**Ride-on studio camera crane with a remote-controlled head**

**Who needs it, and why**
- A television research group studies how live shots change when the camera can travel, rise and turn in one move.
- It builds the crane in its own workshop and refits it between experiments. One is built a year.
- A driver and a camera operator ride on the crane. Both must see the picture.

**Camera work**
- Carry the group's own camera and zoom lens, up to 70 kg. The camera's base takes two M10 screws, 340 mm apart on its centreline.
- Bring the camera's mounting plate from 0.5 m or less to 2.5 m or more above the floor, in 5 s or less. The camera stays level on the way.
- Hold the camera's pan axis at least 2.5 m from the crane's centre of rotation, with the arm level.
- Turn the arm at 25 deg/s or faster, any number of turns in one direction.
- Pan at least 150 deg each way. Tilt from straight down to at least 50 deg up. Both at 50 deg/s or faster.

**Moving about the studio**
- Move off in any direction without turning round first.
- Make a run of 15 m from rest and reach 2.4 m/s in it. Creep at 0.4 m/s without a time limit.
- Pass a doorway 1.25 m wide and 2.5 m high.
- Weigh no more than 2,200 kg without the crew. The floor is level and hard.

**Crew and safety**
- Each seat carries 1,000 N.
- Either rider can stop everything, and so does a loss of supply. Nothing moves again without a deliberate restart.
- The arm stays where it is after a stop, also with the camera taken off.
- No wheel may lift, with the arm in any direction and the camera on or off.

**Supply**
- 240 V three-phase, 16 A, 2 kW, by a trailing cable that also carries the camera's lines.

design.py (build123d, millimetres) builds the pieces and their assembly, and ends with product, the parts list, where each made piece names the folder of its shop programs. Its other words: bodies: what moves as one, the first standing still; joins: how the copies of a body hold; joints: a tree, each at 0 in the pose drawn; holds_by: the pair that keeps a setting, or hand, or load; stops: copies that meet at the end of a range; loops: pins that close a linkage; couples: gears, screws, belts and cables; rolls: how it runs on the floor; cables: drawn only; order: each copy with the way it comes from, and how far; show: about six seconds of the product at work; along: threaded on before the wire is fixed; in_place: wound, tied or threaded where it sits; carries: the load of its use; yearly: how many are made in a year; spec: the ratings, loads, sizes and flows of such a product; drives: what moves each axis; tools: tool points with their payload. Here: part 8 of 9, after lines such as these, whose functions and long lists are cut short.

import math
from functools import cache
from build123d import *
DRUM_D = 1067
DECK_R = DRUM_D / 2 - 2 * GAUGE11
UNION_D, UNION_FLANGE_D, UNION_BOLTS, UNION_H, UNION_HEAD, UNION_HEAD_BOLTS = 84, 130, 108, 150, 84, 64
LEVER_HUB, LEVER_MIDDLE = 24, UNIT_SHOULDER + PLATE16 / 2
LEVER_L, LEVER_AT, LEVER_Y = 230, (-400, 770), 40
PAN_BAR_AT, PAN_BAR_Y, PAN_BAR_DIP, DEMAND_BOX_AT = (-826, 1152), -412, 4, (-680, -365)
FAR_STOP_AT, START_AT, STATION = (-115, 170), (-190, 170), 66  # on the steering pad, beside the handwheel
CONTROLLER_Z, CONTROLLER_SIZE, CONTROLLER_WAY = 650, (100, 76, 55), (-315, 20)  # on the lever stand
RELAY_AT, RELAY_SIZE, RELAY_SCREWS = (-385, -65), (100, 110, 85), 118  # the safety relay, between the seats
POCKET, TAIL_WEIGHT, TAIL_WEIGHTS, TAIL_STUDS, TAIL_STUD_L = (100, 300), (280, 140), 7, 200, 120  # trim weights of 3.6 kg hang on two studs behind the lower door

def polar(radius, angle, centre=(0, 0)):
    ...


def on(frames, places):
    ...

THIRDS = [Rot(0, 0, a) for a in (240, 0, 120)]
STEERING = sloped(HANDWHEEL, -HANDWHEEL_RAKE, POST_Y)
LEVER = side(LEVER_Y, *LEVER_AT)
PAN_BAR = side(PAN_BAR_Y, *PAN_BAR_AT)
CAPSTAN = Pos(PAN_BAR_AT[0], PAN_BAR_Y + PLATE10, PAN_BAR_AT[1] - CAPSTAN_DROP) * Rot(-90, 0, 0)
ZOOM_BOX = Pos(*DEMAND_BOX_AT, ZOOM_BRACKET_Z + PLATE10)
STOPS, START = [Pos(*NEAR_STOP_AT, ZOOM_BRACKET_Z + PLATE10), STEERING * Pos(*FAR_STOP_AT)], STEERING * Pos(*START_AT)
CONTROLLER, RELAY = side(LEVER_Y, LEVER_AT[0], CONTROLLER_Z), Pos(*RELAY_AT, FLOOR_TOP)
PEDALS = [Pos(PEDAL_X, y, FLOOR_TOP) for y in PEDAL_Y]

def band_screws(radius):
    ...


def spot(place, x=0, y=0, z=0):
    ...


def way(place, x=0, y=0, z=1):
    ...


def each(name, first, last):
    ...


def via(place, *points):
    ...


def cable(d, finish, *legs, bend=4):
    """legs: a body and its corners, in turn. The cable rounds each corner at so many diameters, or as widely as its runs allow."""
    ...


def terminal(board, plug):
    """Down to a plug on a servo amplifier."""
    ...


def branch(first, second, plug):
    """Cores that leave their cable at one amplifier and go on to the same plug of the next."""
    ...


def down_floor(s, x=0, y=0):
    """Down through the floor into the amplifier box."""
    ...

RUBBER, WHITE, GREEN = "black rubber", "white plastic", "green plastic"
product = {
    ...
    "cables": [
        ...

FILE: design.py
        cable(5, RUBBER, "pan bar", via(PAN_BAR * Rot(0, 0, -PAN_BAR_DIP), (LEVER_L + 15, -16, LEVER_MIDDLE), (LEVER_L + 15, -42, LEVER_MIDDLE), (70, -38, LEVER_MIDDLE)), "platform", via(PAN_BAR, (45, -50, 45), (0, -50, 25), (0, -29, 25))),
        cable(7, WHITE, "platform", [*via(CAPSTAN, (-29, 0, 25), (-60, 0, 25)), (-905, -400, 975), (-1030, -410, 972), (-1100, -410, 900), (-1070, -400, 720), (-930, -380, 560), (-900, -200, 640), *down_floor(-1, 0, -20), *terminal(3, "motor demand")], bend=14),
        cable(7, WHITE, "platform", [*via(ZOOM_BOX, (-80, 55, 40), (-135, 55, 40)), (-830, -150, 1030), (-800, -110, 800), *down_floor(-1, 15, -10), *terminal(2, "motor demand")], bend=14),
        # The driver's demands: the lever to its amplifier; knob, handwheel, pedals and the chassis' pots to the drive controller, and that to the slew, steering and travel amplifiers
        cable(6, RUBBER, "boom lever", via(LEVER, (17, LEVER_L + 15, LEVER_MIDDLE), (50, LEVER_L + 15, LEVER_MIDDLE), (45, 60, 80)), "platform", [*via(LEVER, (70, -20, 60), (50, -60, 25), (0, -60, 25), (0, -29, 25))]),
        cable(6, RUBBER, "platform", [*via(LEVER, (-29, 0, 20), (-100, 0, 20)), *down_floor(1, 15, -15), *terminal(0, "valve demand")], bend=10),
        cable(6, RUBBER, "platform", [*via(LEVER, (-29, 0, 30), (-85, 0, 30)), *via(CONTROLLER, (-85, 20, 30), (-CONTROLLER_SIZE[0] / 2, 20, 30))]),
        cable(6, RUBBER, "platform", [*via(CONTROLLER, (-CONTROLLER_SIZE[0] / 2, 0, 30), (-130, 0, 30)), *down_floor(1, 7, -21), *terminal(1, "valve demand")], bend=10),
        cable(6, WHITE, "platform", [*via(STEERING, (0, -29, 25), (0, -80, 25), (-150, -150, 25)), (-920, 20, 800), (-925, 120, 720), (-925, 120, 520), (-920, 0, 490), (-915, 20, 600), *via(CONTROLLER, (-200, 0, 45), (-CONTROLLER_SIZE[0] / 2, 20, 45))], bend=14),
        *[cable(6, RUBBER, "platform", [*via(pedal, (20, -28, 18), (20, -60, 25), (20, -85, 90)), *([] if k == 0 else [(-540, 250, 590)]), *via(CONTROLLER, (-130, 20 * k, 12), (-CONTROLLER_SIZE[0] / 2, 20 * k, 12))]) for k, pedal in enumerate(PEDALS)],
        cable(5, RUBBER, "platform", [*via(CONTROLLER, (CONTROLLER_SIZE[0] / 2, 0, 20), (CONTROLLER_WAY[0] - LEVER_AT[0], 0, 20)), (*CONTROLLER_WAY, 450), (-200, 50, 440), (*polar(UNION_HEAD / 2, 160), 445)]),
        *[cable(6, RUBBER, "platform", [*via(CONTROLLER, (-CONTROLLER_SIZE[0] / 2, -22, 15 * k - 12), (-130, -22, 15 * k - 12)), *down_floor(1, 20 * k - 60, 10), *terminal(k, "valve demand")]) for k in (2, 3)],
        # The wipers that the controller compares before a start.
        cable(7, RUBBER, "platform", [*via(CONTROLLER, (-CONTROLLER_SIZE[0] / 2, -22, 47), (-130, -22, 47)), *down_floor(-1, 10, 15), *terminal(0, "feedback")]),
        cable(5, RUBBER, "platform", branch(0, 1, "feedback")),
        # The stop buttons, the start button and the controller's contact, to the safety relay.
        cable(7, RUBBER, "platform", [*via(STOPS[0], (-STATION / 2, 0, 24), (-130, 0, 24)), (-810, -145, 1030), (-780, -125, 640), *via(RELAY, (-150, -35, 60), (-RELAY_SIZE[0] / 2, -35, 60))], bend=10),
        cable(7, RUBBER, "platform", [*via(STOPS[1], (0, -STATION / 2, 24), (0, -90, 24)), *via(START, (20, -100, 24), (-60, -170, 24)), (-880, 130, 900), (-800, 0, 640), *via(RELAY, (-150, 35, 60), (-RELAY_SIZE[0] / 2, 35, 60))], bend=10),
        cable(5, RUBBER, "platform", via(START, (0, -STATION / 2, 24), (0, -70, 24), (-20, -135, 24))),
        cable(6, RUBBER, "platform", [*via(CONTROLLER, (15, 0, CONTROLLER_SIZE[2]), (15, 0, 105)), spot(RELAY, z=RELAY_SIZE[2])]),
    ],
    # A chain is laid round its sprockets and closed with a link, and a journal ring is pinched into its groove
    "order": [
        {"put": ["Deck-1"]},
        {"put": each("Deck grommet", 1, 8), "from": [0, 0, 1], "travel": 26},
        {"group": "swivel 1 unit", "steps": [
            {"put": ["Swivel housing-1"]},
            {"put": each("Journal ring", 1, 3), "in_place": "opened"},
            {"put": ["Lower swivel cup-1", "Lower swivel cone-1"], "from": [0, 0, -1], "travel": 32},
            {"put": ["Swivel seal-1"], "from": [0, 0, -1], "travel": 14},
            {"put": ["Upper swivel cup-1", "Upper swivel cone-1"], "from": [0, 0, 1], "travel": 32},
        ]}, {"put": ["@swivel 1 unit"], "from": [0, 0, -1], "travel": 100},
        {"group": "swivel 2 unit", "steps": [
            {"put": ["Swivel housing-2"]},
            {"put": each("Journal ring", 4, 6), "in_place": "opened"},
            {"put": ["Lower swivel cup-2", "Lower swivel cone-2"], "from": [0, 0, -1], "travel": 32},
            {"put": ["Swivel seal-2"], "from": [0, 0, -1], "travel": 14},
            {"put": ["Upper swivel cup-2", "Upper swivel cone-2"], "from": [0, 0, 1], "travel": 32},
        ]}, {"put": ["@swivel 2 unit"], "from": [0, 0, -1], "travel": 100},
        {"group": "swivel 3 unit", "steps": [
            {"put": ["Swivel housing-3"]},
            {"put": each("Journal ring", 7, 9), "in_place": "opened"},
            {"put": ["Lower swivel cup-3", "Lower swivel cone-3"], "from": [0, 0, -1], "travel": 32},
            {"put": ["Swivel seal-3"], "from": [0, 0, -1], "travel": 14},
            {"put": ["Upper swivel cup-3", "Upper swivel cone-3"], "from": [0, 0, 1], "travel": 32},
        ]}, {"put": ["@swivel 3 unit"], "from": [0, 0, -1], "travel": 100},
        {"group": "swivel 4 unit", "steps": [
            {"put": ["Swivel housing-4"]},
            {"put": each("Journal ring", 10, 12), "in_place": "opened"},
            {"put": ["Lower swivel cup-4", "Lower swivel cone-4"], "from": [0, 0, -1], "travel": 32},
            {"put": ["Swivel seal-4"], "from": [0, 0, -1], "travel": 14},
            {"put": ["Upper swivel cup-4", "Upper swivel cone-4"], "from": [0, 0, 1], "travel": 32},
        ]}, {"put": ["@swivel 4 unit"], "from": [0, 0, -1], "travel": 100},
        {"group": "swivel 5 unit", "steps": [
            {"put": ["Swivel housing-5"]},
            {"put": each("Journal ring", 13, 15), "in_place": "opened"},
            {"put": ["Lower swivel cup-5", "Lower swivel cone-5"], "from": [0, 0, -1], "travel": 32},
            {"put": ["Swivel seal-5"], "from": [0, 0, -1], "travel": 14},
            {"put": ["Upper swivel cup-5", "Upper swivel cone-5"], "from": [0, 0, 1], "travel": 32},
        ]}, {"put": ["@swivel 5 unit"], "from": [0, 0, -1], "travel": 100},
        {"group": "swivel 6 unit", "steps": [
            {"put": ["Swivel housing-6"]},
            {"put": each("Journal ring", 16, 18), "in_place": "opened"},
            {"put": ["Lower swivel cup-6", "Lower swivel cone-6"], "from": [0, 0, -1], "travel": 32},
            {"put": ["Swivel seal-6"], "from": [0, 0, -1], "travel": 14},
            {"put": ["Upper swivel cup-6", "Upper swivel cone-6"], "from": [0, 0, 1], "travel": 32},
        ]}, {"put": ["@swivel 6 unit"], "from": [0, 0, -1], "travel": 100},
        {"put": each("Cap screw M8x30", 1, 24), "from": [0, 0, 1], "travel": 33},
        {"put": ["Swivel fitting-1"], "from": [-0.17365, 0.98481, 0], "travel": 10},
        {"put": ["Swivel fitting-2"], "from": [-0.55919, 0.82904, 0], "travel": 10},
        {"put": ["Swivel fitting-3"], "from": [-0.93969, 0.34202, 0], "travel": 10},
        {"put": ["Swivel fitting-4"], "from": [-0.99756, -0.06976, 0], "travel": 10},
        {"put": ["Swivel fitting-5"], "from": [-0.76604, -0.64279, 0], "travel": 10},
        {"put": ["Swivel fitting-6"], "from": [-0.43837, -0.89879, 0], "travel": 10},
        {"put": ["Swivel fitting-7"], "from": [0.17365, -0.98481, 0], "travel": 10},
        {"put": ["Swivel fitting-8"], "from": [0.55919, -0.82904, 0], "travel": 10},
        {"put": ["Swivel fitting-9"], "from": [0.93969, -0.34202, 0], "travel": 10},
        {"put": ["Swivel fitting-10"], "from": [0.99756, 0.06976, 0], "travel": 10},
        {"put": ["Swivel fitting-11"], "from": [0.76604, 0.64279, 0], "travel": 10},
        {"put": ["Swivel fitting-12"], "from": [0.43837, 0.89879, 0], "travel": 10},
        {"group": "fork 1 unit", "steps": [
            {"put": ["Fork crown-1"]},
            {"put": ["Fork leg-1", "Fork leg-2"], "from": [0, 0, -1], "travel": 20},
            {"put": ["Face ring-1", "Face ring-2"], "from": [0, 0, 1], "travel": 6},
            {"put": ["Stem-1"], "from": [0, 0, 1], "travel": 20},
            {"put": ["Wheel sprocket-1"], "from": [0, 0, 1], "travel": 135},
            {"put": each("Washer M8", 1, 4), "from": [0, 0, 1], "travel": 6},
            {"put": each("Hex bolt M8x35", 1, 4), "from": [0, 0, 1], "travel": 38},
        ]}, {"put": ["@fork 1 unit"], "from": [0, 0, -1], "travel": 140},
        {"group": "fork 2 unit", "steps": [
            {"put": ["Fork crown-2"]},
            {"put": ["Fork leg-3", "Fork leg-4"], "from": [0, 0, -1], "travel": 20},
            {"put": ["Face ring-3", "Face ring-4"], "from": [0, 0, 1], "travel": 6},
            {"put": ["Stem-2"], "from": [0, 0, 1], "travel": 20},
            {"put": ["Wheel sprocket-2"], "from": [0, 0, 1], "travel": 135},
            {"put": each("Washer M8", 5, 8), "from": [0, 0, 1], "travel": 6},
            {"put": each("Hex bolt M8x35", 5, 8), "from": [0, 0, 1], "travel": 38},
        ]}, {"put": ["@fork 2 unit"], "from": [0, 0, -1], "travel": 140},
        {"group": "fork 3 unit", "steps": [
            {"put": ["Fork crown-3"]},
            {"put": ["Fork leg-5", "Fork leg-6"], "from": [0, 0, -1], "travel": 20},
            {"put": ["Face ring-5", "Face ring-6"], "from": [0, 0, 1], "travel": 6},
            {"put": ["Stem-3"], "from": [0, 0, 1], "travel": 20},
            {"put": ["Wheel sprocket-3"], "from": [0, 0, 1], "travel": 135},
            {"put": each("Washer M8", 9, 12), "from": [0, 0, 1], "travel": 6},
            {"put": each("Hex bolt M8x35", 9, 12), "from": [0, 0, 1], "travel": 38},
        ]}, {"put": ["@fork 3 unit"], "from": [0, 0, -1], "travel": 140},
        {"group": "fork 4 unit", "steps": [
            {"put": ["Fork crown-4"]},
            {"put": ["Fork leg-7", "Fork leg-8"], "from": [0, 0, -1], "travel": 20},
            {"put": ["Face ring-7", "Face ring-8"], "from": [0, 0, 1], "travel": 6},
            {"put": ["Stem-4"], "from": [0, 0, 1], "travel": 20},
            {"put": ["Wheel sprocket-4"], "from": [0, 0, 1], "travel": 135},
            {"put": each("Washer M8", 13, 16), "from": [0, 0, 1], "travel": 6},
            {"put": each("Hex bolt M8x35", 13, 16), "from": [0, 0, 1], "travel": 38},
        ]}, {"put": ["@fork 4 unit"], "from": [0, 0, -1], "travel": 140},
        {"group": "fork 5 unit", "steps": [
            {"put": ["Fork crown-5"]},
            {"put": ["Fork leg-9", "Fork leg-10"], "from": [0, 0, -1], "travel": 20},
            {"put": ["Face ring-9", "Face ring-10"], "from": [0, 0, 1], "travel": 6},
            {"put": ["Stem-5"], "from": [0, 0, 1], "travel": 20},
            {"put": ["Wheel sprocket-5"], "from": [0, 0, 1], "travel": 135},
            {"put": each("Washer M8", 17, 20), "from": [0, 0, 1], "travel": 6},
            {"put": each("Hex bolt M8x35", 17, 20), "from": [0, 0, 1], "travel": 38},
        ]}, {"put": ["@fork 5 unit"], "from": [0, 0, -1], "travel": 140},
        {"group": "fork 6 unit", "steps": [
            {"put": ["Fork crown-6"]},
            {"put": ["Fork leg-11", "Fork leg-12"], "from": [0, 0, -1], "travel": 20},
            {"put": ["Face ring-11", "Face ring-12"], "from": [0, 0, 1], "travel": 6},
            {"put": ["Stem-6"], "from": [0, 0, 1], "travel": 20},
            {"put": ["Wheel sprocket-6"], "from": [0, 0, 1], "travel": 135},
            {"put": each("Washer M8", 21, 24), "from": [0, 0, 1], "travel": 6},
            {"put": each("Hex bolt M8x35", 21, 24), "from": [0, 0, 1], "travel": 38},
        ]}, {"put": ["@fork 6 unit"], "from": [0, 0, -1], "travel": 140},
        {"put": each("Stem nut", 1, 6), "from": [0, 0, 1], "travel": 30},
        {"put": each("Dust cap", 1, 6), "from": [0, 0, 1], "travel": 25},
        {"group": "motor wheel 1 unit", "steps": [
            {"put": ["Motor axle-1", "Motor hub-1"]},
            {"put": ["Tyre band-1", "Tyre-1"], "from": [0, -1, 0], "travel": 100},
        ]}, {"put": ["@motor wheel 1 unit"], "from": [0, 0, -1], "travel": 60},
        {"group": "motor wheel 2 unit", "steps": [
            {"put": ["Motor axle-2", "Motor hub-2"]},
            {"put": ["Tyre band-2", "Tyre-2"], "from": [0, -1, 0], "travel": 100},
        ]}, {"put": ["@motor wheel 2 unit"], "from": [0, 0, -1], "travel": 60},
        {"group": "motor wheel 3 unit", "steps": [
            {"put": ["Motor axle-3", "Motor hub-3"]},
            {"put": ["Tyre band-3", "Tyre-3"], "from": [0, -1, 0], "travel": 100},
        ]}, {"put": ["@motor wheel 3 unit"], "from": [0, 0, -1], "travel": 60},
        {"group": "brake wheel 1 unit", "steps": [
            {"put": ["Brake axle-1", "Brake hub-1"]},
            {"put": ["Tyre band-4", "Tyre-4"], "from": [0, -1, 0], "travel": 100},
        ]}, {"put": ["@brake wheel 1 unit"], "from": [0, 0, -1], "travel": 60},
        {"group": "brake wheel 2 unit", "steps": [
            {"put": ["Brake axle-2", "Brake hub-2"]},
            {"put": ["Tyre band-5", "Tyre-5"], "from": [0, -1, 0], "travel": 100},
        ]}, {"put": ["@brake wheel 2 unit"], "from": [0, 0, -1], "travel": 60},
        {"group": "brake wheel 3 unit", "steps": [
            {"put": ["Brake axle-3", "Brake hub-3"]},
            {"put": ["Tyre band-6", "Tyre-6"], "from": [0, -1, 0], "travel": 100},
        ]}, {"put": ["@brake wheel 3 unit"], "from": [0, 0, -1], "travel": 60},
        {"put": ["Axle nut-1", "Axle nut-3", "Axle nut-5", "Axle nut-7", "Axle nut-9", "Axle nut-11"], "from": [0, -1, 0], "travel": 22},
        {"put": ["Axle nut-2", "Axle nut-4", "Axle nut-6", "Axle nut-8", "Axle nut-10", "Axle nut-12"], "from": [0, 1, 0], "travel": 22},
        {"put": each("Fork pipe", 1, 12)[0::2], "from": [0, 1, 0], "travel": 10},
        {"put": each("Fork pipe", 1, 12)[1::2], "from": [0, -1, 0], "travel": 10},
        {"put": each("Banjo bolt", 1, 24)[0::2], "from": [0, 1, 0], "travel": 25},
        {"put": each("Banjo bolt", 1, 24)[1::2], "from": [0, -1, 0], "travel": 25},
        {"put": ["Oil motor-1", "Oil motor shaft-1"], "from": [0, 0, 1], "travel": 100},
        {"put": each("Slot washer M10", 1, 4), "from": [0, 0, -1], "travel": 6},
        {"put": each("Hex bolt M10x50", 1, 4), "from": [0, 0, -1], "travel": 53},
        {"put": each("Flange nut", 1, 4), "from": [0, 0, 1], "travel": 14},
        {"put": ["Steering sprocket-1"], "from": [0, 0, -1], "travel": 55},
        {"put": ["Large washer M10-1"], "from": [0, 0, -1], "travel": 6},
        {"put": ["Cap screw M10x20-1"], "from": [0, 0, -1], "travel": 23},
        {"put": ["Slew motor-1", "Slew motor shaft-1"], "from": [0, 0, -1], "travel": 100},
        {"put": each("Cap screw M10x25", 1, 4), "from": [0, 0, -1], "travel": 28},
        {"put": ["Slew pinion-1"], "from": [0, 0, 1], "travel": 55},
        {"put": ["Large washer M10-2"], "from": [0, 0, 1], "travel": 6},
        {"put": ["Cap screw M10x20-2"], "from": [0, 0, 1], "travel": 23},
        {"put": ["Steering chain-1"], "in_place": "wound"},
        {"put": each("Chain keeper", 1, 4), "from": [0, 0, -1], "travel": 50},
        {"put": each("Button screw M8x35", 1, 4), "from": [0, 0, 1], "travel": 38},
        {"put": ["Servo manifold-1"], "from": [0, 0, -1], "travel": 30},
        {"put": each("Cap screw M8x35", 1, 4), "from": [0, 0, 1], "travel": 38},
        {"put": ["Rotary joint body-1", "Rotary joint rotor-1"], "from": [0, 0, 1], "travel": 30},
        {"put": each("Cap screw M8x25", 1, 4), "from": [0, 0, 1], "travel": 28},
        {"put": ["Inlet breaker-1"], "from": [0, 0, -1], "travel": 20},
        {"put": each("Button screw M6x10", 1, 2), "from": [0, 0, -1], "travel": 13},
        {"put": ["Earth tag-1"], "from": [0, 0, -1], "travel": 6},
        {"put": ["Cap screw M5x8-1"], "from": [0, 0, -1], "travel": 11},
        {"group": "skirt 1 unit", "steps": [
            {"put": ["Skirt-1"]},
            {"put": ["Clinch nut M5-1"], "from": [0.682, 0.73135, 0], "travel": 6},
            {"put": ["Clinch nut M5-2"], "from": [0.29237, 0.9563, 0], "travel": 6},
            *[{"put": [f"Clinch nut M5-{7 + k}"], "from": way(THIRDS[0] * place, z=-1), "travel": 6} for k, place in enumerate(band_screws(DECK_R))],
        ]}, {"put": ["@skirt 1 unit"], "from": [-0.5, -0.86603, 0], "travel": 260},
        {"group": "skirt 2 unit", "steps": [
            {"put": ["Skirt-2"]},
            {"put": ["Clinch nut M5-3"], "from": [-0.97437, 0.22495, 0], "travel": 6},
            {"put": ["Clinch nut M5-4"], "from": [-0.97437, -0.22495, 0], "travel": 6},
            *[{"put": [f"Clinch nut M5-{10 + k}"], "from": way(THIRDS[1] * place, z=-1), "travel": 6} for k, place in enumerate(band_screws(DECK_R))],
        ]}, {"put": ["@skirt 2 unit"], "from": [1, 0, 0], "travel": 260},
        {"group": "skirt 3 unit", "steps": [
            {"put": ["Skirt-3"]},
            {"put": ["Clinch nut M5-5"], "from": [0.29237, -0.9563, 0], "travel": 6},
            {"put": ["Clinch nut M5-6"], "from": [0.682, -0.73135, 0], "travel": 6},
            *[{"put": [f"Clinch nut M5-{13 + k}"], "from": way(THIRDS[2] * place, z=-1), "travel": 6} for k, place in enumerate(band_screws(DECK_R))],
        ]}, {"put": ["@skirt 3 unit"], "from": [-0.5, 0.86603, 0], "travel": 260},
        {"put": ["Button screw M6x12-1"], "from": [-0.98481, -0.17365, 0], "travel": 15},
        {"put": ["Button screw M6x12-2"], "from": [-0.5, -0.86603, 0], "travel": 15},
        {"put": ["Button screw M6x12-3"], "from": [0.34202, -0.93969, 0], "travel": 15},
        {"put": ["Button screw M6x12-4"], "from": [0.64279, -0.76604, 0], "travel": 15},
        {"put": ["Button screw M6x12-5"], "from": [1, 0, 0], "travel": 15},
        {"put": ["Button screw M6x12-6"], "from": [0.64279, 0.76604, 0], "travel": 15},
        {"put": ["Button screw M6x12-7"], "from": [0.34202, 0.93969, 0], "travel": 15},
        {"put": ["Button screw M6x12-8"], "from": [-0.5, 0.86603, 0], "travel": 15},
        {"put": ["Button screw M6x12-9"], "from": [-0.98481, 0.17365, 0], "travel": 15},
        {"group": "hatch 1 unit", "steps": [
            {"put": ["Hatch-1"]},
            {"put": ["Blanking plug-1"], "from": [-0.58779, -0.80902, 0], "travel": 16},
            {"put": ["Entry nut-1"], "from": [0.58779, 0.80902, 0], "travel": 16},
        ]}, {"put": ["@hatch 1 unit"], "from": [-0.5, -0.86603, 0], "travel": 40},
        {"group": "hatch 2 unit", "steps": [
            {"put": ["Hatch-2"]},
            {"put": ["Blanking plug-2"], "from": [-0.40674, 0.91355, 0], "travel": 16},
            {"put": ["Entry nut-2"], "from": [0.40674, -0.91355, 0], "travel": 16},
        ]}, {"put": ["@hatch 2 unit"], "from": [-0.5, 0.86603, 0], "travel": 40},
        {"group": "inlet unit", "steps": [
            {"put": ["Hatch-3"]},
            {"put": ["Trailing cable socket-1"], "from": [0.99452, -0.10453, 0], "travel": 16},
            {"put": ["Entry nut-3"], "from": [-0.99452, 0.10453, 0], "travel": 16},
        ]}, {"put": ["@inlet unit"], "from": [1, 0, 0], "travel": 40},
        {"put": ["Button screw M5x10-1"], "from": [-0.682, -0.73135, 0], "travel": 13},
        {"put": ["Button screw M5x10-2"], "from": [-0.29237, -0.9563, 0], "travel": 13},
        {"put": ["Button screw M5x10-3"], "from": [0.97437, -0.22495, 0], "travel": 13},
        {"put": ["Button screw M5x10-4"], "from": [0.97437, 0.22495, 0], "travel": 13},
        {"put": ["Button screw M5x10-5"], "from": [-0.29237, 0.9563, 0], "travel": 13},
        {"put": ["Button screw M5x10-6"], "from": [-0.682, 0.73135, 0], "travel": 13},
        *[{"put": [f"Cable guard-{1 + k}"], "from": way(third, 1, 0, 0), "travel": 260} for k, third in enumerate(THIRDS)],
        *[{"put": [f"Button screw M5x10-{7 + k}"], "from": way(place), "travel": 13} for k, place in enumerate(on(THIRDS, band_screws(DRUM_D / 2)))],
        {"group": "platform unit", "steps": [
            {"put": ["Turntable plate-1"]},
            {"put": ["Side beam-1"], "from": [0, -1, 0], "travel": 30},
            {"put": ["Side beam-2"], "from": [0, 1, 0], "travel": 30},
            {"put": ["Rear beam-1"], "from": [1, 0, 0], "travel": 70},
            {"put": ["Beam cap-1", "Beam cap-3"], "from": [0, -1, 0], "travel": 90},
            {"put": ["Beam cap-2", "Beam cap-4"], "from": [0, 1, 0], "travel": 90},
            {"put": ["Near rail-1"], "from": [0, 0, 1], "travel": 30},
            {"put": ["Far rail-1"], "from": [0, 0, 1], "travel": 30},
            {"put": each("Rail cap", 1, 4), "from": [0, 0, 1], "travel": 90},
            {"put": ["Front member-1"], "from": [0, 0, 1], "travel": 90},
            {"put": ["Seat member-1"], "from": [0, 0, 1], "travel": 90},
            {"put": ["Tower bearer-1", "Tower bearer-2"], "from": [0, 0, 1], "travel": 90},
            {"put": ["Nose arm-1", "Nose arm-2"], "from": [-1, 0, 0], "travel": 30},
            {"put": ["Nose tube-1"], "from": [-1, 0, 0], "travel": 30},
            {"put": ["Console post-1", "Console post-2"], "from": [-1, 0, 0], "travel": 80},
            {"put": ["Amplifier box-1"], "from": [0, 0, -1], "travel": 30},
            {"put": ["Door post-1", "Door post-2"], "from": [-1, 0, 0], "travel": 40},
            {"put": ["Box back-1"], "from": [1, 0, 0], "travel": 20},
            {"put": ["Nose plate-1"], "from": [-1, 0, 0], "travel": 150},
            {"put": ["Foot frame-1", "Foot frame-2"], "from": [0, 0, 1], "travel": 30},
            {"put": ["Foot bar-1", "Foot bar-2"], "from": [0, 0, 1], "travel": 140},
            {"put": ["Guard stay-1", "Guard stay-2"], "from": [0, 0, -1], "travel": 20},
            {"put": ["Guard rail-1"], "from": [0, 0, -1], "travel": 20},
            {"put": ["Cable ring-1"], "from": [0, -1, 0], "travel": 30},
            {"put": ["Header bracket-1"], "from": [0, 0, -1], "travel": 20},
            {"put": ["Console shelf-1"], "from": [0, 0, 1], "travel": 20},
            {"put": ["Console strut-1"], "from": [-1, 0, 0], "travel": 260},
            {"put": ["Monitor bracket-1", "Monitor bracket-2"], "from": [0, 0, 1], "travel": 20},
            {"put": ["Driver bracket-1", "Driver bracket-2"], "from": [0, 0, 1], "travel": 170},
            {"put": ["Monitor tray-1"], "from": [-0.32557, 0, 0.94552], "travel": 20},
            {"put": ["Monitor tray-2"], "from": [-0.80902, 0, 0.58779], "travel": 20},
            {"put": ["Steering pad-1"], "from": [0.5, 0, 0.86603], "travel": 20},
            {"put": ["Pan bar stand-1"], "from": [0, -1, 0], "travel": 90},
            {"put": ["Zoom bracket-1"], "from": [0, 1, 0], "travel": 20},
            {"put": ["Box grommet-1", "Box grommet-2"], "from": [1, 0, 0], "travel": 12},
            {"put": ["Earth tag-2"], "from": [0, 0, 1], "travel": 6},
            {"put": ["Cap screw M5x8-2"], "from": [0, 0, 1], "travel": 11},
            {"put": ["Slewing ring outer-1", "Slewing ring inner-1"], "from": [0, 0, -1], "travel": 90},
            {"put": each("Cap screw M12x45", 1, 12), "from": [0, 0, 1], "travel": 48},
        ]}, {"put": ["@platform unit"], "from": [0, 0, 1], "travel": 380},
        {"put": each("Cap screw M12x45", 13, 24), "from": [0, 0, -1], "travel": 48},
        {"put": each("Ring dowel", 1, 2), "from": [0, 0, -1], "travel": 43},
        {"group": "tower unit", "steps": [
            {"put": ["Tower foot-1"]},
            {"put": ["Ram foot-1", "Ram foot-2"], "from": [0, 0, 1], "travel": 20},
            {"put": ["Tower cheek-1", "Tower cheek-2"], "from": [0, 0, 1], "travel": 20},
            {"put": ["Leg front-1", "Leg front-2"], "from": [-1, 0, 0], "travel": 30},
            {"put": ["Leg back-1", "Leg back-2"], "from": [1, 0, 0], "travel": 30},
            {"put": ["Tower ladder-1"], "from": [0, -1, 0], "travel": 30},
            {"put": ["Tower ladder-2"], "from": [0, 1, 0], "travel": 30},
            {"put": ["Tower hood-1"], "from": [0, -1, 0], "travel": 260},
            {"put": ["Tower hood-2"], "from": [0, 1, 0], "travel": 260},
            {"put": ["Lower skin-1"], "from": [0, -1, 0], "travel": 30},
            {"put": ["Lower skin-2"], "from": [0, 1, 0], "travel": 30},
            {"put": ["Upper skin-1"], "from": [0, -1, 0], "travel": 30},
            {"put": ["Upper skin-2"], "from": [0, 1, 0], "travel": 30},
            {"put": ["Stay bracket-1", "Stay bracket-2"], "from": [1, 0, 0], "travel": 20},
            {"put": ["Hoop lug-1", "Hoop lug-2"], "from": [1, 0, 0], "travel": 20},
            {"put": ["Tower grommet-1", "Tower grommet-2"], "from": [0, 0, 1], "travel": 20},
        ]}, {"put": ["@tower unit"], "from": [0, 0, 1], "travel": 40},
        {"put": each("Hex bolt M16x40", 1, 8), "from": [0, 0, 1], "travel": 43},
        {"group": "floor unit", "steps": [
            {"put": ["Floor-1"]},
            {"put": ["Seat box-1", "Seat box-2"], "from": [0, 0, 1], "travel": 20},
            {"put": each("Seat box side", 1, 4), "from": [0, 0, 1], "travel": 370},
            {"put": ["Lever stand-1"], "from": [0, 0, 1], "travel": 20},
            {"put": ["Clinch nut M5-16"], "from": [0, 1, 0], "travel": 6},
            {"put": ["Clinch nut M5-17"], "from": [0, -1, 0], "travel": 6},
            {"put": ["Floor grommet-1", "Floor grommet-2"], "from": [0, 0, 1], "travel": 12},
            {"put": ["Mains switch-1"], "from": [0, 0, 1], "travel": 20},
            {"put": ["Button screw M6x10-3", "Button screw M6x10-4"], "from": [0, 0, 1], "travel": 13},
            {"put": ["Safety relay-1"], "from": [0, 0, 1], "travel": 20},
            {"put": ["Button screw M6x10-5", "Button screw M6x10-6"], "from": [0, 0, 1], "travel": 13},
            {"put": ["Case grommet-1"], "from": [0, 0, 1], "travel": 12},
            {"put": ["Seat frame-1", "Seat frame-2"], "from": [0, 0, 1], "travel": 20},
            {"put": ["Seat cushion-1", "Seat cushion-2"], "from": [0, 0, 1], "travel": 20},
            {"put": each("Cap screw M6x35", 1, 8), "from": [0, 0, -1], "travel": 38},
            {"put": ["Seat back-1", "Seat back-2"], "from": [0, 0, 1], "travel": 330},
            {"put": each("Button screw M6x35", 1, 8), "from": [0.98769, 0, -0.15643], "travel": 38},
        ]}, {"put": ["@floor unit"], "from": [0, 0, 1], "travel": 20},
        {"put": ["Button screw M6x16-1", "Button screw M6x16-2"], "from": [0, 0, 1], "travel": 19},
        {"put": ["Large washer M6-1", "Large washer M6-2"], "from": [0, 0, 1], "travel": 6},
        {"put": ["Button screw M6x20-1", "Button screw M6x20-2"], "from": [0, 0, 1], "travel": 23},
        {"put": ["Side kerb-1", "Side kerb-2"], "from": [0, 0, 1], "travel": 20},
        {"put": ["Front kerb-1"], "path": [[0, 0, 40], [0, -300, 0]]},
        {"put": ["Front kerb-2"], "path": [[0, 0, 40], [0, 300, 0]]},
        {"put": each("Button screw M6x45", 1, 8), "from": [0, 0, 1], "travel": 48},
        {"put": ["Seat catch-1"], "from": [0, -1, 0], "travel": 20},
        {"put": ["Seat catch-2"], "from": [0, 1, 0], "travel": 20},
        {"put": ["Button screw M5x8-1", "Button screw M5x8-3"], "from": [0, -1, 0], "travel": 11},
        {"put": ["Button screw M5x8-2", "Button screw M5x8-4"], "from": [0, 1, 0], "travel": 11},
        {"put": ["Headset peg-1"], "from": [0, -1, 0], "travel": 12},
        {"put": ["Headset peg-2"], "from": [0, 1, 0], "travel": 12},
        {"group": "oil header unit", "steps": [
            {"put": ["Oil header-1"]},
            {"put": each("Hose fitting", 1, 3), "from": [0, -1, 0], "travel": 14},
            {"put": ["Screw plug-1", "Screw plug-2"], "from": [0, -1, 0], "travel": 14},
            {"put": ["Screw plug-3", "Screw plug-4"], "from": [1, 0, 0], "travel": 14},
            {"put": ["Screw plug-5"], "from": [0, 0, -1], "travel": 14},
        ]}, {"put": ["@oil header unit"], "from": [0, -1, 0], "travel": 120},
        {"put": each("Cap screw M8x20", 1, 4), "from": [0, 1, 0], "travel": 23},
        {"group": "amplifiers unit", "steps": [
            {"put": ["Amplifier tray-1"]},
            {"put": each("Board standoff", 1, 16), "from": [0, 0, -1], "travel": 18},
            {"group": "amplifier 1 unit", "steps": [
                {"put": ["Servo amplifier-1"]},
                {"put": ["Heat sink-1"], "from": [0, 0, 1], "travel": 20},
                {"put": each("Pan screw M3x6", 1, 3), "from": [0, 0, -1], "travel": 9},
            ]}, {"put": ["@amplifier 1 unit"], "from": [0, 0, 1], "travel": 20},
            {"group": "amplifier 2 unit", "steps": [
                {"put": ["Servo amplifier-2"]},
                {"put": ["Heat sink-2"], "from": [0, 0, 1], "travel": 20},
                {"put": each("Pan screw M3x6", 4, 6), "from": [0, 0, -1], "travel": 9},
            ]}, {"put": ["@amplifier 2 unit"], "from": [0, 0, 1], "travel": 20},
            {"group": "amplifier 3 unit", "steps": [
                {"put": ["Servo amplifier-3"]},
                {"put": ["Heat sink-3"], "from": [0, 0, 1], "travel": 20},
                {"put": each("Pan screw M3x6", 7, 9), "from": [0, 0, -1], "travel": 9},
            ]}, {"put": ["@amplifier 3 unit"], "from": [0, 0, 1], "travel": 20},
            {"group": "amplifier 4 unit", "steps": [
                {"put": ["Servo amplifier-4"]},
                {"put": ["Heat sink-4"], "from": [0, 0, 1], "travel": 20},
                {"put": each("Pan screw M3x6", 10, 12), "from": [0, 0, -1], "travel": 9},
            ]}, {"put": ["@amplifier 4 unit"], "from": [0, 0, 1], "travel": 20},
            {"put": each("Pan screw M3x6", 13, 28), "from": [0, 0, 1], "travel": 9},
            {"put": ["Power supply-1"], "from": [0, 0, 1], "travel": 20},
            {"put": each("Cap screw M4x8", 1, 4), "from": [0, 0, 1], "travel": 11},
        ]}, {"put": ["@amplifiers unit"], "from": [-1, 0, 0], "travel": 320},
        {"put": ["Button screw M5x8-5", "Button screw M5x8-6"], "from": [0, 0, -1], "travel": 11},
        {"group": "box door unit", "steps": [
            {"put": ["Box door-1"]},
            {"put": ["Blanking plug-3"], "from": [-1, 0, 0], "travel": 16},
            {"put": ["Entry nut-4"], "from": [1, 0, 0], "travel": 20},
        ]}, {"put": ["@box door unit"], "from": [-1, 0, 0], "travel": 40},
        {"put": ["Door rail-1"], "from": [-1, 0, 0], "travel": 20},
        {"put": each("Button screw M6x20", 3, 6), "from": [-1, 0, 0], "travel": 23},
        {"put": ["Demand unit-1", "Demand shaft-1"], "from": [0.5, 0, 0.86603], "travel": 10},
        {"put": each("Cap screw M5x12", 1, 4), "from": [0.5, 0, 0.86603], "travel": 15},
        {"put": ["Heading pointer-1"], "from": [0.5, 0, 0.86603], "travel": 16},
        {"group": "handwheel unit", "steps": [
            {"put": ["Handwheel spokes-1"]},
            {"put": ["Handwheel rim-1"], "from": [0.5, 0, 0.86603], "travel": 30},
        ]}, {"put": ["@handwheel unit"], "from": [0.5, 0, 0.86603], "travel": 16},
        {"put": ["Large washer M8-1"], "from": [0.5, 0, 0.86603], "travel": 6},
        {"put": ["Button screw M8x20-1"], "from": [0.5, 0, 0.86603], "travel": 23},
        {"put": ["Demand unit-2", "Demand shaft-2"], "from": [0, -1, 0], "travel": 10},
        {"put": each("Cap screw M5x12", 5, 8), "path": [[0, -95, 0], [0, 0, 600]]},
        {"put": ["Control lever-1"], "from": [0, -1, 0], "travel": 20},
        {"put": ["Large washer M8-2"], "from": [0, -1, 0], "travel": 6},
        {"put": ["Button screw M8x20-2"], "from": [0, -1, 0], "travel": 23},
        {"put": ["Slew knob body-1", "Slew knob-1"], "from": [0, 0, 1], "travel": 20},
        {"put": ["Demand unit-3", "Demand shaft-3"], "from": [0, -1, 0], "travel": 10},
        {"put": each("Cap screw M5x12", 9, 12), "from": [0, -1, 0], "travel": 15},
        {"put": ["Control lever-2"], "from": [0, -1, 0], "travel": 20},
        {"put": ["Large washer M8-3"], "from": [0, -1, 0], "travel": 6},
        {"put": ["Button screw M8x20-3"], "from": [0, -1, 0], "travel": 23},
        {"put": ["Pan bar grip-1"], "from": [0.99756, 0, -0.06976], "travel": 20},

        {"put": ["Demand unit-4", "Demand shaft-4"], "path": [[0, 150, 0], [0, 0, 400]]},
        {"put": each("Cap screw M5x12", 13, 16), "path": [[0, 150, 0], [0, 0, 400]]},
        {"put": ["Focus capstan-1"], "from": [0, 1, 0], "travel": 20},
        {"put": ["Large washer M8-4"], "from": [0, 1, 0], "travel": 6},
        {"put": ["Button screw M8x20-4"], "from": [0, 1, 0], "travel": 23},
        {"put": ["Zoom box-1"], "from": [0, 0, 1], "travel": 10},
        {"put": each("Cap screw M6x20", 1, 4), "from": [0, 0, -1], "travel": 23},
        {"put": ["Stop button-1"], "from": [0, 0, 1], "travel": 8},
        {"put": ["Drive controller-1"], "path": [[0, -8, 0], [-700, 0, 0]]},
        {"put": ["Stop button-2", "Start button-1"], "from": way(STEERING), "travel": 8},
        {"put": ["Cap screw M5x20-1", "Cap screw M5x20-2"], "from": [0, 0, -1], "travel": 23},
        {"put": ["Cap screw M5x20-3", "Cap screw M5x20-4"], "path": [[0, 30, 0], [-700, 0, 0]]},
        {"put": each("Cap screw M5x20", 5, 8), "from": way(STEERING, z=-1), "travel": 23},
        {"put": ["Pedal base-1", "Pedal treadle-1"], "path": [[0, 0, 60], [0, 450, 0]]},
        {"put": ["Pedal base-2", "Pedal treadle-2"], "path": [[0, 0, 60], [0, 450, 0]]},
        {"put": each("Button screw M6x12", 10, 13), "path": [[0, 0, 110], [0, 450, 0]]},
        {"put": ["Monitor-1"], "from": [-0.32557, 0, 0.94552], "travel": 210},
        {"put": ["Monitor-2"], "from": [-0.80902, 0, 0.58779], "travel": 210},
        {"put": ["Cap screw M6x16-1", "Cap screw M6x16-2"], "path": [[6.511, 0, -18.91], [0, -100, 0]]},
        {"put": ["Cap screw M6x16-3", "Cap screw M6x16-4"], "path": [[16.18, 0, -11.756], [0, -100, 0]]},
        {"put": ["Cap screw M6x16-5", "Cap screw M6x16-6"], "path": [[6.511, 0, -18.91], [0, 100, 0]]},
        {"put": ["Cap screw M6x16-7", "Cap screw M6x16-8"], "path": [[16.18, 0, -11.756], [0, 100, 0]]},
        {"group": "near hood unit", "steps": [
            {"put": ["Near hood-1"]},
            {"put": ["Near hood side-1"], "from": [0, 1, 0], "travel": 20},
            {"put": ["Visor-1"], "from": [0.9703, 0, 0.24192], "travel": 60},
        ]}, {"put": ["@near hood unit"], "from": [0, 0, 1], "travel": 260},
        {"group": "far hood unit", "steps": [
            {"put": ["Far hood-1"]},
            {"put": ["Far hood side-1"], "from": [0, 1, 0], "travel": 20},
            {"put": ["Script holder-1"], "from": [0, 1, 0], "travel": 20},
        ]}, {"put": ["@far hood unit"], "from": [-0.57358, 0, 0.81915], "travel": 260},
        {"put": ["Button screw M5x10-16", "Button screw M5x10-18", "Button screw M5x10-20", "Button screw M5x10-22"], "from": [0, -1, 0], "travel": 13},
        {"put": ["Button screw M5x10-17", "Button screw M5x10-19", "Button screw M5x10-21", "Button screw M5x10-23"], "from": [0, 1, 0], "travel": 13},
        {"put": ["Ram barrel-1", "Ram rod-1"], "from": [0.06751, 0, 0.99772], "travel": 80},
        {"put": ["Ram pin-1"], "from": [0, -1, 0], "travel": 75},
        {"put": ["Pin cap-1"], "from": [0, -1, 0], "travel": 12},
        {"put": ["Pin cap-2"], "from": [0, 1, 0], "travel": 12},
        {"put": ["Button screw M10x25-1"], "from": [0, -1, 0], "travel": 28},
        {"put": ["Button screw M10x25-2"], "from": [0, 1, 0], "travel": 28},
        {"group": "levelling rod unit", "steps": [
            {"put": ["Levelling rod-1"]},
            {"put": ["Right-hand bung-1"], "from": [-0.97358, 0, -0.22835], "travel": 40},
            {"put": ["Right-hand nut-1"], "from": [-0.97358, 0, -0.22835], "travel": 20},
            {"put": ["Right-hand rod end-1"], "from": [-0.97358, 0, -0.22835], "travel": 60},
            {"put": ["Left-hand bung-1"], "from": [0.97358, 0, 0.22835], "travel": 40},
            {"put": ["Left-hand nut-1"], "from": [0.97358, 0, 0.22835], "travel": 20},
            {"put": ["Left-hand rod end-1"], "from": [0.97358, 0, 0.22835], "travel": 60},
        ]}, {"put": ["@levelling rod unit"], "from": [0, 0, 1], "travel": 320},
        {"group": "tail link 1 unit", "steps": [
            {"put": ["Tail rod-1"]},
            {"put": ["Right-hand bung-2"], "from": [-0.97358, 0, -0.22835], "travel": 40},
            {"put": ["Right-hand nut-2"], "from": [-0.97358, 0, -0.22835], "travel": 20},
            {"put": ["Right-hand rod end-2"], "from": [-0.97358, 0, -0.22835], "travel": 60},
            {"put": ["Left-hand bung-2"], "from": [0.97358, 0, 0.22835], "travel": 40},
            {"put": ["Left-hand nut-2"], "from": [0.97358, 0, 0.22835], "travel": 20},
            {"put": ["Left-hand rod end-2"], "from": [0.97358, 0, 0.22835], "travel": 60},
        ]}, {"put": ["@tail link 1 unit"], "from": [0, 0, 1], "travel": 320},
        {"group": "tail link 2 unit", "steps": [
            {"put": ["Tail rod-2"]},
            {"put": ["Right-hand bung-3"], "from": [-0.97358, 0, -0.22835], "travel": 40},
            {"put": ["Right-hand nut-3"], "from": [-0.97358, 0, -0.22835], "travel": 20},
            {"put": ["Right-hand rod end-3"], "from": [-0.97358, 0, -0.22835], "travel": 60},
            {"put": ["Left-hand bung-3"], "from": [0.97358, 0, 0.22835], "travel": 40},
            {"put": ["Left-hand nut-3"], "from": [0.97358, 0, 0.22835], "travel": 20},
            {"put": ["Left-hand rod end-3"], "from": [0.97358, 0, 0.22835], "travel": 60},
        ]}, {"put": ["@tail link 2 unit"], "from": [0, 0, 1], "travel": 320},
        {"put": each("Tower sleeve", 1, 4), "path": [[0, 0, -150], [-250, 0, 0]]},
        {"put": ["Rod shaft-1"], "from": [0, -1, 0], "travel": 830},
        {"put": ["Pin cap-3"], "from": [0, -1, 0], "travel": 12},
        {"put": ["Pin cap-4"], "from": [0, 1, 0], "travel": 12},
        {"put": ["Button screw M10x25-3"], "from": [0, -1, 0], "travel": 28},
        {"put": ["Button screw M10x25-4"], "from": [0, 1, 0], "travel": 28},
        {"group": "boom unit", "steps": [
            {"put": ["Boom tube-1"]},
            {"put": ["Boom saddle-1", "Boom saddle-2"], "from": [0.22835, 0, -0.97358], "travel": 120},
            {"put": ["Trunnion plate-1"], "from": [0, -1, 0], "travel": 20},
            {"put": ["Trunnion plate-2"], "from": [0, 1, 0], "travel": 20},
            {"put": ["Ram lug-1", "Ram lug-2"], "from": [0.22835, 0, -0.97358], "travel": 20},
            {"put": ["Cable duct-1"], "from": [-0.22835, 0, 0.97358], "travel": 30},
            {"put": ["Boom end-1"], "from": [-0.97358, 0, -0.22835], "travel": 20},
            {"put": ["Boom end-2"], "from": [0.97358, 0, 0.22835], "travel": 20},
            {"put": ["Tip fork-1", "Tip fork-2"], "from": [-0.97358, 0, -0.22835], "travel": 20},
            {"put": ["Tail fork-1", "Tail fork-2"], "from": [0.97358, 0, 0.22835], "travel": 20},
            {"put": ["Boom hub-1", "Boom hub-2"], "from": [0, -1, 0], "travel": 200},
            {"put": ["Boom nose-1"], "from": [-0.97358, 0, -0.22835], "travel": 230},
            {"put": ["Trunnion housing-1"], "from": [0, -1, 0], "travel": 12},
            {"put": ["Trunnion housing-2"], "from": [0, 1, 0], "travel": 12},
            {"put": each("Cap screw M8x45", 1, 4), "from": [0, -1, 0], "travel": 48},
            {"put": each("Cap screw M8x45", 5, 8), "from": [0, 1, 0], "travel": 48},
            {"put": ["Pivot bearing cup-1", "Pivot bearing cone-1"], "from": [0, -1, 0], "travel": 32},
            {"put": ["Pivot bearing cup-2", "Pivot bearing cone-2"], "from": [0, 1, 0], "travel": 32},
            {"put": ["Pivot bearing cup-3", "Pivot bearing cone-3"], "from": [0, 1, 0], "travel": 32},
            {"put": ["Pivot bearing cup-4", "Pivot bearing cone-4"], "from": [0, -1, 0], "travel": 32},
            {"put": ["Pivot bearing cup-5", "Pivot bearing cone-5"], "from": [0, -1, 0], "travel": 32},
            {"put": ["Pivot bearing cup-6", "Pivot bearing cone-6"], "from": [0, 1, 0], "travel": 32},
            {"put": ["Pivot seal-1", "Pivot seal-3", "Pivot seal-4"], "from": [0, -1, 0], "travel": 14},
            {"put": ["Pivot seal-2", "Pivot seal-5"], "from": [0, 1, 0], "travel": 14},
            {"put": ["End spacer-1", "End spacer-4"], "from": [0, 1, 0], "travel": 20},
            {"put": ["End spacer-2", "End spacer-3"], "from": [0, -1, 0], "travel": 20},
            {"put": ["Trunnion spacer-1"], "from": [0, -1, 0], "travel": 20},
            {"put": ["Elevation pot-1", "Elevation pot hub-1"], "from": [0, 1, 0], "travel": 20},
            {"put": ["Cap screw M4x10-1", "Cap screw M4x10-2"], "from": [0, 1, 0], "travel": 13},
            {"put": ["Shim-4", "Shim-5"], "from": [0, -1, 0], "travel": 6},
            {"put": ["Shim-3", "Shim-6"], "from": [0, 1, 0], "travel": 6},
            {"put": ["Earth tag-3"], "from": [0, 1, 0], "travel": 6},
            {"put": ["Cap screw M5x8-3"], "from": [0, 1, 0], "travel": 11},
        ]}, {"put": ["@boom unit"], "from": [0, 0, 1], "travel": 260},
        {"put": ["Trunnion shaft-1"], "from": [0, -1, 0], "travel": 830},
        {"put": ["Shim-1"], "from": [0, -1, 0], "travel": 6},
        {"put": ["Shim-2"], "from": [0, 1, 0], "travel": 6},
        {"put": ["Pin cap-5"], "from": [0, -1, 0], "travel": 12},
        {"put": ["Pin cap-6"], "from": [0, 1, 0], "travel": 12},
        {"put": ["Button screw M10x25-5"], "from": [0, -1, 0], "travel": 28},
        {"put": ["Button screw M10x25-6"], "from": [0, 1, 0], "travel": 28},
        {"put": ["Ram pin-2"], "from": [0, -1, 0], "travel": 75},
        {"put": ["Pin cap-7"], "from": [0, -1, 0], "travel": 12},
        {"put": ["Pin cap-8"], "from": [0, 1, 0], "travel": 12},
        {"put": ["Button screw M10x25-7"], "from": [0, -1, 0], "travel": 28},
        {"put": ["Button screw M10x25-8"], "from": [0, 1, 0], "travel": 28},
        {"group": "cabinet unit", "steps": [
            {"put": ["Cabinet base-1"]},
            {"put": ["Cabinet shell-1"], "from": [0, 0, 1], "travel": 20},
            {"put": ["Hanger post-1", "Hanger post-2"], "from": [1, 0, 0], "travel": 420},
            {"put": ["Cabinet post-1", "Cabinet post-2"], "from": [1, 0, 0], "travel": 40},
            {"put": ["Cabinet lid-1"], "from": [0, 0, 1], "travel": 20},
            {"put": ["Cap screw M12x25-1", "Cap screw M12x25-2"], "from": [0, 0, 1], "travel": 28},
            {"put": ["Cabinet hanger-1", "Cabinet hanger-2"], "from": [-1, 0, 0], "travel": 20},
            {"put": ["Pivot lug-1", "Pivot lug-2"], "from": [-1, 0, 0], "travel": 20},
            {"put": ["Link lug-1", "Link lug-2"], "from": [-1, 0, 0], "travel": 20},
            {"put": ["Stay arm-1"], "from": [0, -1, 0], "travel": 20},
            {"put": ["Stay arm-2"], "from": [0, 1, 0], "travel": 20},
            {"put": ["Hoop lug-3"], "from": [0, 0, -1], "travel": 20},
            {"put": ["Cabinet grommet-1", "Cabinet grommet-2"], "from": [-1, 0, 0], "travel": 12},
            {"put": ["Mains gland-1"], "from": [-1, 0, 0], "travel": 12},
            {"put": ["Gland nut-1"], "from": [1, 0, 0], "travel": 12},
            {"put": ["Earth tag-4"], "from": [0, 0, -1], "travel": 6},
            {"put": ["Cap screw M5x8-4"], "from": [0, 0, -1], "travel": 11},
            {"put": ["Ballast plate-1"], "from": [1, 0, 0], "travel": 420},
            {"put": ["Ballast plate-2"], "from": [1, 0, 0], "travel": 420},
            {"put": ["Ballast plate-3"], "from": [1, 0, 0], "travel": 420},
            {"group": "power pack unit", "steps": [
                {"put": ["Pack plate-1"]},
                {"put": each("Rubber mount", 1, 4), "from": [0, 0, 1], "travel": 15},
                {"put": ["Oil tank-1"], "from": [0, 0, 1], "travel": 20},
                {"put": each("Cap screw M8x12", 1, 4), "from": [0, 0, 1], "travel": 15},
                {"put": ["Pump motor-1"], "from": [0, 0, 1], "travel": 60},
                {"put": ["Hex bolt M10x25-1"], "path": [[0, 0, 28], [150, 0, 0]]},
                {"put": ["Hex bolt M10x25-2"], "path": [[0, 0, 28], [0, 150, 0]]},
                {"put": ["Hex bolt M10x25-3"], "path": [[0, 0, 28], [-150, 0, 0]]},
                {"put": ["Hex bolt M10x25-4"], "path": [[0, 0, 28], [0, -150, 0]]},
                {"put": ["Safety block-1"], "from": [0, 0, 1], "travel": 20},
                {"put": each("Cap screw M8x20", 5, 8), "from": [0, 0, 1], "travel": 23},
                {"put": ["Accumulator collar-1"], "from": [0, 1, 0], "travel": 150},
                {"put": ["Cap screw M8x20-9", "Cap screw M8x20-10"], "from": [0, 0, 1], "travel": 23},
                {"put": ["Accumulator-1"], "from": [0, 0, 1], "travel": 380},
            ]}, {"put": ["@power pack unit"], "from": [1, 0, 0], "travel": 420},
            {"put": ["Hex bolt M16x200-1", "Hex bolt M16x200-2"], "from": [0, 0, -1], "travel": 203},
            {"put": ["Tail stud-1", "Tail stud-2"], "from": [1, 0, 0], "travel": 20},
            *[{"put": [weight], "from": [1, 0, 0], "travel": 120} for weight in each("Tail weight", 1, TAIL_WEIGHTS)],
            {"put": ["Nut M12-1", "Nut M12-2"], "from": [1, 0, 0], "travel": 20},
            {"put": ["Lid plug-1"], "from": [0, 0, 1], "travel": 12},
            {"put": ["Cabinet door-1", "Cabinet door-2"], "from": [1, 0, 0], "travel": 20},
            {"put": each("Button screw M6x12", 14, 21), "from": [1, 0, 0], "travel": 15},
            {"put": ["Pump starter-1"], "from": [0, 0, 1], "travel": 20},
            {"put": ["Button screw M6x10-7", "Button screw M6x10-8"], "from": [0, 0, 1], "travel": 13},
        ]}, {"put": ["@cabinet unit"], "from": [1, 0, 0], "travel": 200},
        {"put": ["End shaft-1"], "from": [0, -1, 0], "travel": 300},
        {"put": ["Pin cap-9"], "from": [0, -1, 0], "travel": 12},
        {"put": ["Pin cap-10"], "from": [0, 1, 0], "travel": 12},
        {"put": ["Button screw M10x25-9"], "from": [0, -1, 0], "travel": 28},
        {"put": ["Button screw M10x25-10"], "from": [0, 1, 0], "travel": 28},
        {"put": ["Link sleeve-1"], "from": [0, 0, -1], "travel": 60},
        {"put": ["Lug sleeve-1", "Lug sleeve-2"], "from": [0, 0, -1], "travel": 60},
        {"put": ["Link shaft-1"], "from": [0, -1, 0], "travel": 300},
        {"put": ["Pin cap-11"], "from": [0, -1, 0], "travel": 12},
        {"put": ["Pin cap-12"], "from": [0, 1, 0], "travel": 12},
        {"put": ["Button screw M10x25-11"], "from": [0, -1, 0], "travel": 28},
        {"put": ["Button screw M10x25-12"], "from": [0, 1, 0], "travel": 28},
        {"put": ["Stay pin-1", "Stay pin-3"], "from": [0, -1, 0], "travel": 20},
        {"put": ["Stay pin-2", "Stay pin-4"], "from": [0, 1, 0], "travel": 20},
        {"group": "stay 1 unit", "steps": [
            {"put": ["Tail rod-3"]},
            {"put": ["Right-hand bung-4"], "from": [-0.97358, 0, -0.22835], "travel": 40},
            {"put": ["Right-hand nut-4"], "from": [-0.97358, 0, -0.22835], "travel": 20},
            {"put": ["Right-hand rod end-4"], "from": [-0.97358, 0, -0.22835], "travel": 60},
            {"put": ["Left-hand bung-4"], "from": [0.97358, 0, 0.22835], "travel": 40},
            {"put": ["Left-hand nut-4"], "from": [0.97358, 0, 0.22835], "travel": 20},
            {"put": ["Left-hand rod end-4"], "from": [0.97358, 0, 0.22835], "travel": 60},
        ]}, {"put": ["@stay 1 unit"], "from": [0, -1, 0], "travel": 60},
        {"group": "stay 2 unit", "steps": [
            {"put": ["Tail rod-4"]},
            {"put": ["Right-hand bung-5"], "from": [-0.97358, 0, -0.22835], "travel": 40},
            {"put": ["Right-hand nut-5"], "from": [-0.97358, 0, -0.22835], "travel": 20},
            {"put": ["Right-hand rod end-5"], "from": [-0.97358, 0, -0.22835], "travel": 60},
            {"put": ["Left-hand bung-5"], "from": [0.97358, 0, 0.22835], "travel": 40},
            {"put": ["Left-hand nut-5"], "from": [0.97358, 0, 0.22835], "travel": 20},
            {"put": ["Left-hand rod end-5"], "from": [0.97358, 0, 0.22835], "travel": 60},
        ]}, {"put": ["@stay 2 unit"], "from": [0, 1, 0], "travel": 60},
        {"put": ["Large washer M12-1", "Large washer M12-3"], "from": [0, -1, 0], "travel": 6},
        {"put": ["Large washer M12-2", "Large washer M12-4"], "from": [0, 1, 0], "travel": 6},
        {"put": ["Hex bolt M12x60-1", "Hex bolt M12x60-3"], "from": [0, -1, 0], "travel": 63},
        {"put": ["Hex bolt M12x60-2", "Hex bolt M12x60-4"], "from": [0, 1, 0], "travel": 63},
        {"group": "guard hoop unit", "steps": [
            {"put": ["Guard hoop-1"]},
            {"put": ["Hoop eye-1", "Hoop eye-2"], "from": [-0.99947, 0, -0.0327], "travel": 20},
            {"put": ["Hoop lug-4"], "from": [0, 0, 1], "travel": 20},
        ]}, {"put": ["@guard hoop unit"], "from": [1, 0, 0], "travel": 60},
        {"put": ["Hoop hanger-1"], "from": [0, -1, 0], "travel": 30},
        {"put": ["Hoop pin-1", "Hoop pin-3", "Hoop pin-4"], "from": [0, -1, 0], "travel": 28},
        {"put": ["Hoop pin-2"], "from": [0, 1, 0], "travel": 28},
        {"group": "gooseneck unit", "steps": [
            {"put": ["Near neck cheek-1"]},
            {"put": ["Rod pad-1"], "from": [0, 1, 0], "travel": 30},
            {"put": ["Neck arch-1"], "from": [0, 1, 0], "travel": 30},
            {"put": ["Neck rear-1"], "from": [0, 1, 0], "travel": 30},
            {"put": ["Lower nose plate-1"], "from": [0, 1, 0], "travel": 30},
            {"put": ["Far neck cheek-1"], "from": [0, 1, 0], "travel": 30},
            {"put": ["Rod pad-2"], "from": [0, 0, -1], "travel": 120},
            {"put": ["Nose bulkhead-1"], "from": [0, 0, 1], "travel": 80},
            {"put": ["Upper nose plate-1"], "from": [0, 0, 1], "travel": 20},
            {"put": ["Neck back-1"], "from": [0.39283, 0, 0.91961], "travel": 20},
            {"put": ["Pan motor bracket-1"], "from": [0, 0, 1], "travel": 20},
            {"put": ["Neck socket-1", "Neck socket-2"], "from": [0, 1, 0], "travel": 12},
            {"put": ["Neck grommet-1"], "from": [0, 1, 0], "travel": 16},
            {"put": ["Earth tag-5"], "path": [[0, -12, 0], [150, 0, 0]]},
            {"put": ["Cap screw M5x8-5"], "path": [[0, -12, 0], [150, 0, 0]]},
        ]}, {"put": ["@gooseneck unit"], "from": [-1, 0, 0], "travel": 260},
        {"put": ["End shaft-2"], "from": [0, -1, 0], "travel": 300},
        {"put": ["Tip cap-1"], "from": [0, -1, 0], "travel": 14},
        {"put": ["Tip cap-2"], "from": [0, 1, 0], "travel": 14},
        {"put": each("Cap screw M8x16", 1, 3), "from": [0, -1, 0], "travel": 19},
        {"put": each("Cap screw M8x16", 4, 6), "from": [0, 1, 0], "travel": 19},
        {"put": ["Hex bolt M10x25-5"], "from": [0, -1, 0], "travel": 28},
        {"put": ["Hex bolt M10x25-6"], "from": [0, 1, 0], "travel": 28},
        {"put": ["Neck sleeve-1", "Neck sleeve-2"], "from": [0, 0, -1], "travel": 60},
        {"put": ["Neck shaft-1"], "from": [0, -1, 0], "travel": 280},
        {"put": ["Set screw M8x25-1", "Set screw M8x25-2"], "from": [-1, 0, 0], "travel": 35},
        {"group": "pan hub unit", "steps": [
            {"put": ["Pan hub-1"]},
            {"put": ["Pan bearing cup-1", "Pan bearing cone-1"], "from": [0, 0, -1], "travel": 32},
            {"put": ["Pan bearing cup-2", "Pan bearing cone-2"], "from": [0, 0, 1], "travel": 32},
            {"put": ["Pan seal-1"], "from": [0, 0, -1], "travel": 14},
        ]}, {"put": ["@pan hub unit"], "from": [0, 0, 1], "travel": 110},
        {"put": ["Limit switch-1"], "from": [-0.86603, 0.5, 0], "travel": 65},
        {"put": ["Limit switch-2"], "from": [-0.5, -0.86603, 0], "travel": 65},
        {"put": ["Cap screw M6x20-5", "Cap screw M6x20-6"], "from": [-0.86603, 0.5, 0], "travel": 23},
        {"put": ["Cap screw M6x20-7", "Cap screw M6x20-8"], "from": [-0.5, -0.86603, 0], "travel": 23},
        {"group": "spindle unit", "steps": [
            {"put": ["Pan spindle-1"]},
            {"put": ["Limit magnet-1"], "from": [0.9205, 0.39073, 0], "travel": 6},
            {"put": ["Limit magnet-2"], "from": [-0.22495, 0.97437, 0], "travel": 6},
        ]}, {"put": ["@spindle unit"], "from": [0, 0, -1], "travel": 220},
        {"put": ["Spindle key-1"], "from": [0.66913, 0.74314, 0], "travel": 10},
        {"put": ["Pan motor-1", "Pan motor shaft-1"], "from": [0, 0, 1], "travel": 180},
        {"put": each("Cap screw M6x20", 9, 12), "from": [0, 0, 1], "travel": 23},
        {"put": ["Standoff M5x30-1", "Standoff M5x30-2"], "from": [0, 0, 1], "travel": 10},
        {"put": ["Fairing-1"], "from": [0, 0, 1], "travel": 280},
        {"put": ["Button screw M5x10-24", "Button screw M5x10-25"], "from": [0, 0, 1], "travel": 13},
        {"put": ["Pan case plate-1"], "from": [0, 0, 1], "travel": 60},
        {"put": ["Pan case nose-1"], "from": [0, 0, 1], "travel": 60},
        {"put": ["Case grommet-2"], "from": [0, 0, 1], "travel": 12},
        {"put": each("Cap screw M6x55", 1, 6), "from": [0, 0, 1], "travel": 58},
        {"put": ["Pan sprocket-1"], "from": [0, 0, 1], "travel": 60},
        {"put": ["Spindle nut-1"], "from": [0, 0, 1], "travel": 30},
        {"put": ["Spindle nut-2"], "from": [0, 0, 1], "travel": 30},
        {"put": ["Pan motor sprocket-1"], "from": [0, 0, 1], "travel": 30},
        {"put": ["Large washer M5-1"], "from": [0, 0, 1], "travel": 6},
        {"put": ["Cap screw M5x12-17"], "from": [0, 0, 1], "travel": 15},
        {"put": ["Pan chain-1"], "in_place": "wound"},
        {"put": ["Chain shoe-1"], "from": [0, 1, 0], "travel": 20},
        {"put": ["Cap screw M6x25-1"], "from": [0, 0, 1], "travel": 28},
        {"put": each("Standoff M5x45", 1, 4), "from": [0, 0, 1], "travel": 10},
        {"put": ["Pot coupling-1"], "from": [0, 0, 1], "travel": 16},
        {"group": "pan cover unit", "steps": [
            {"put": ["Pan case lid-1"]},
            {"put": ["Pan case wall-1"], "from": [0, 0, -1], "travel": 20},
            {"put": ["Pan case end-1"], "from": [0, 0, -1], "travel": 70},
            {"put": ["Lid grommet-1"], "from": [0, 0, 1], "travel": 12},
            {"put": ["Clinch nut M4-1", "Clinch nut M4-2"], "from": [0, 0, -1], "travel": 6},
            {"put": each("Clinch nut M5", 18, 20), "from": [0, 0, -1], "travel": 6},
        ]}, {"put": ["@pan cover unit"], "from": [0, 0, 1], "travel": 70},
        {"put": each("Button screw M5x10", 26, 29), "from": [0, 0, 1], "travel": 13},
        {"put": ["Pan pot-1", "Pan pot shaft-1"], "from": [0, 0, 1], "travel": 35},
        {"put": ["Cap screw M4x8-5", "Cap screw M4x8-6"], "from": [0, 0, 1], "travel": 11},
        {"put": ["Pot cap-1"], "from": [0, 0, 1], "travel": 35},
        {"put": each("Button screw M5x40", 1, 3), "from": [0, 0, 1], "travel": 43},
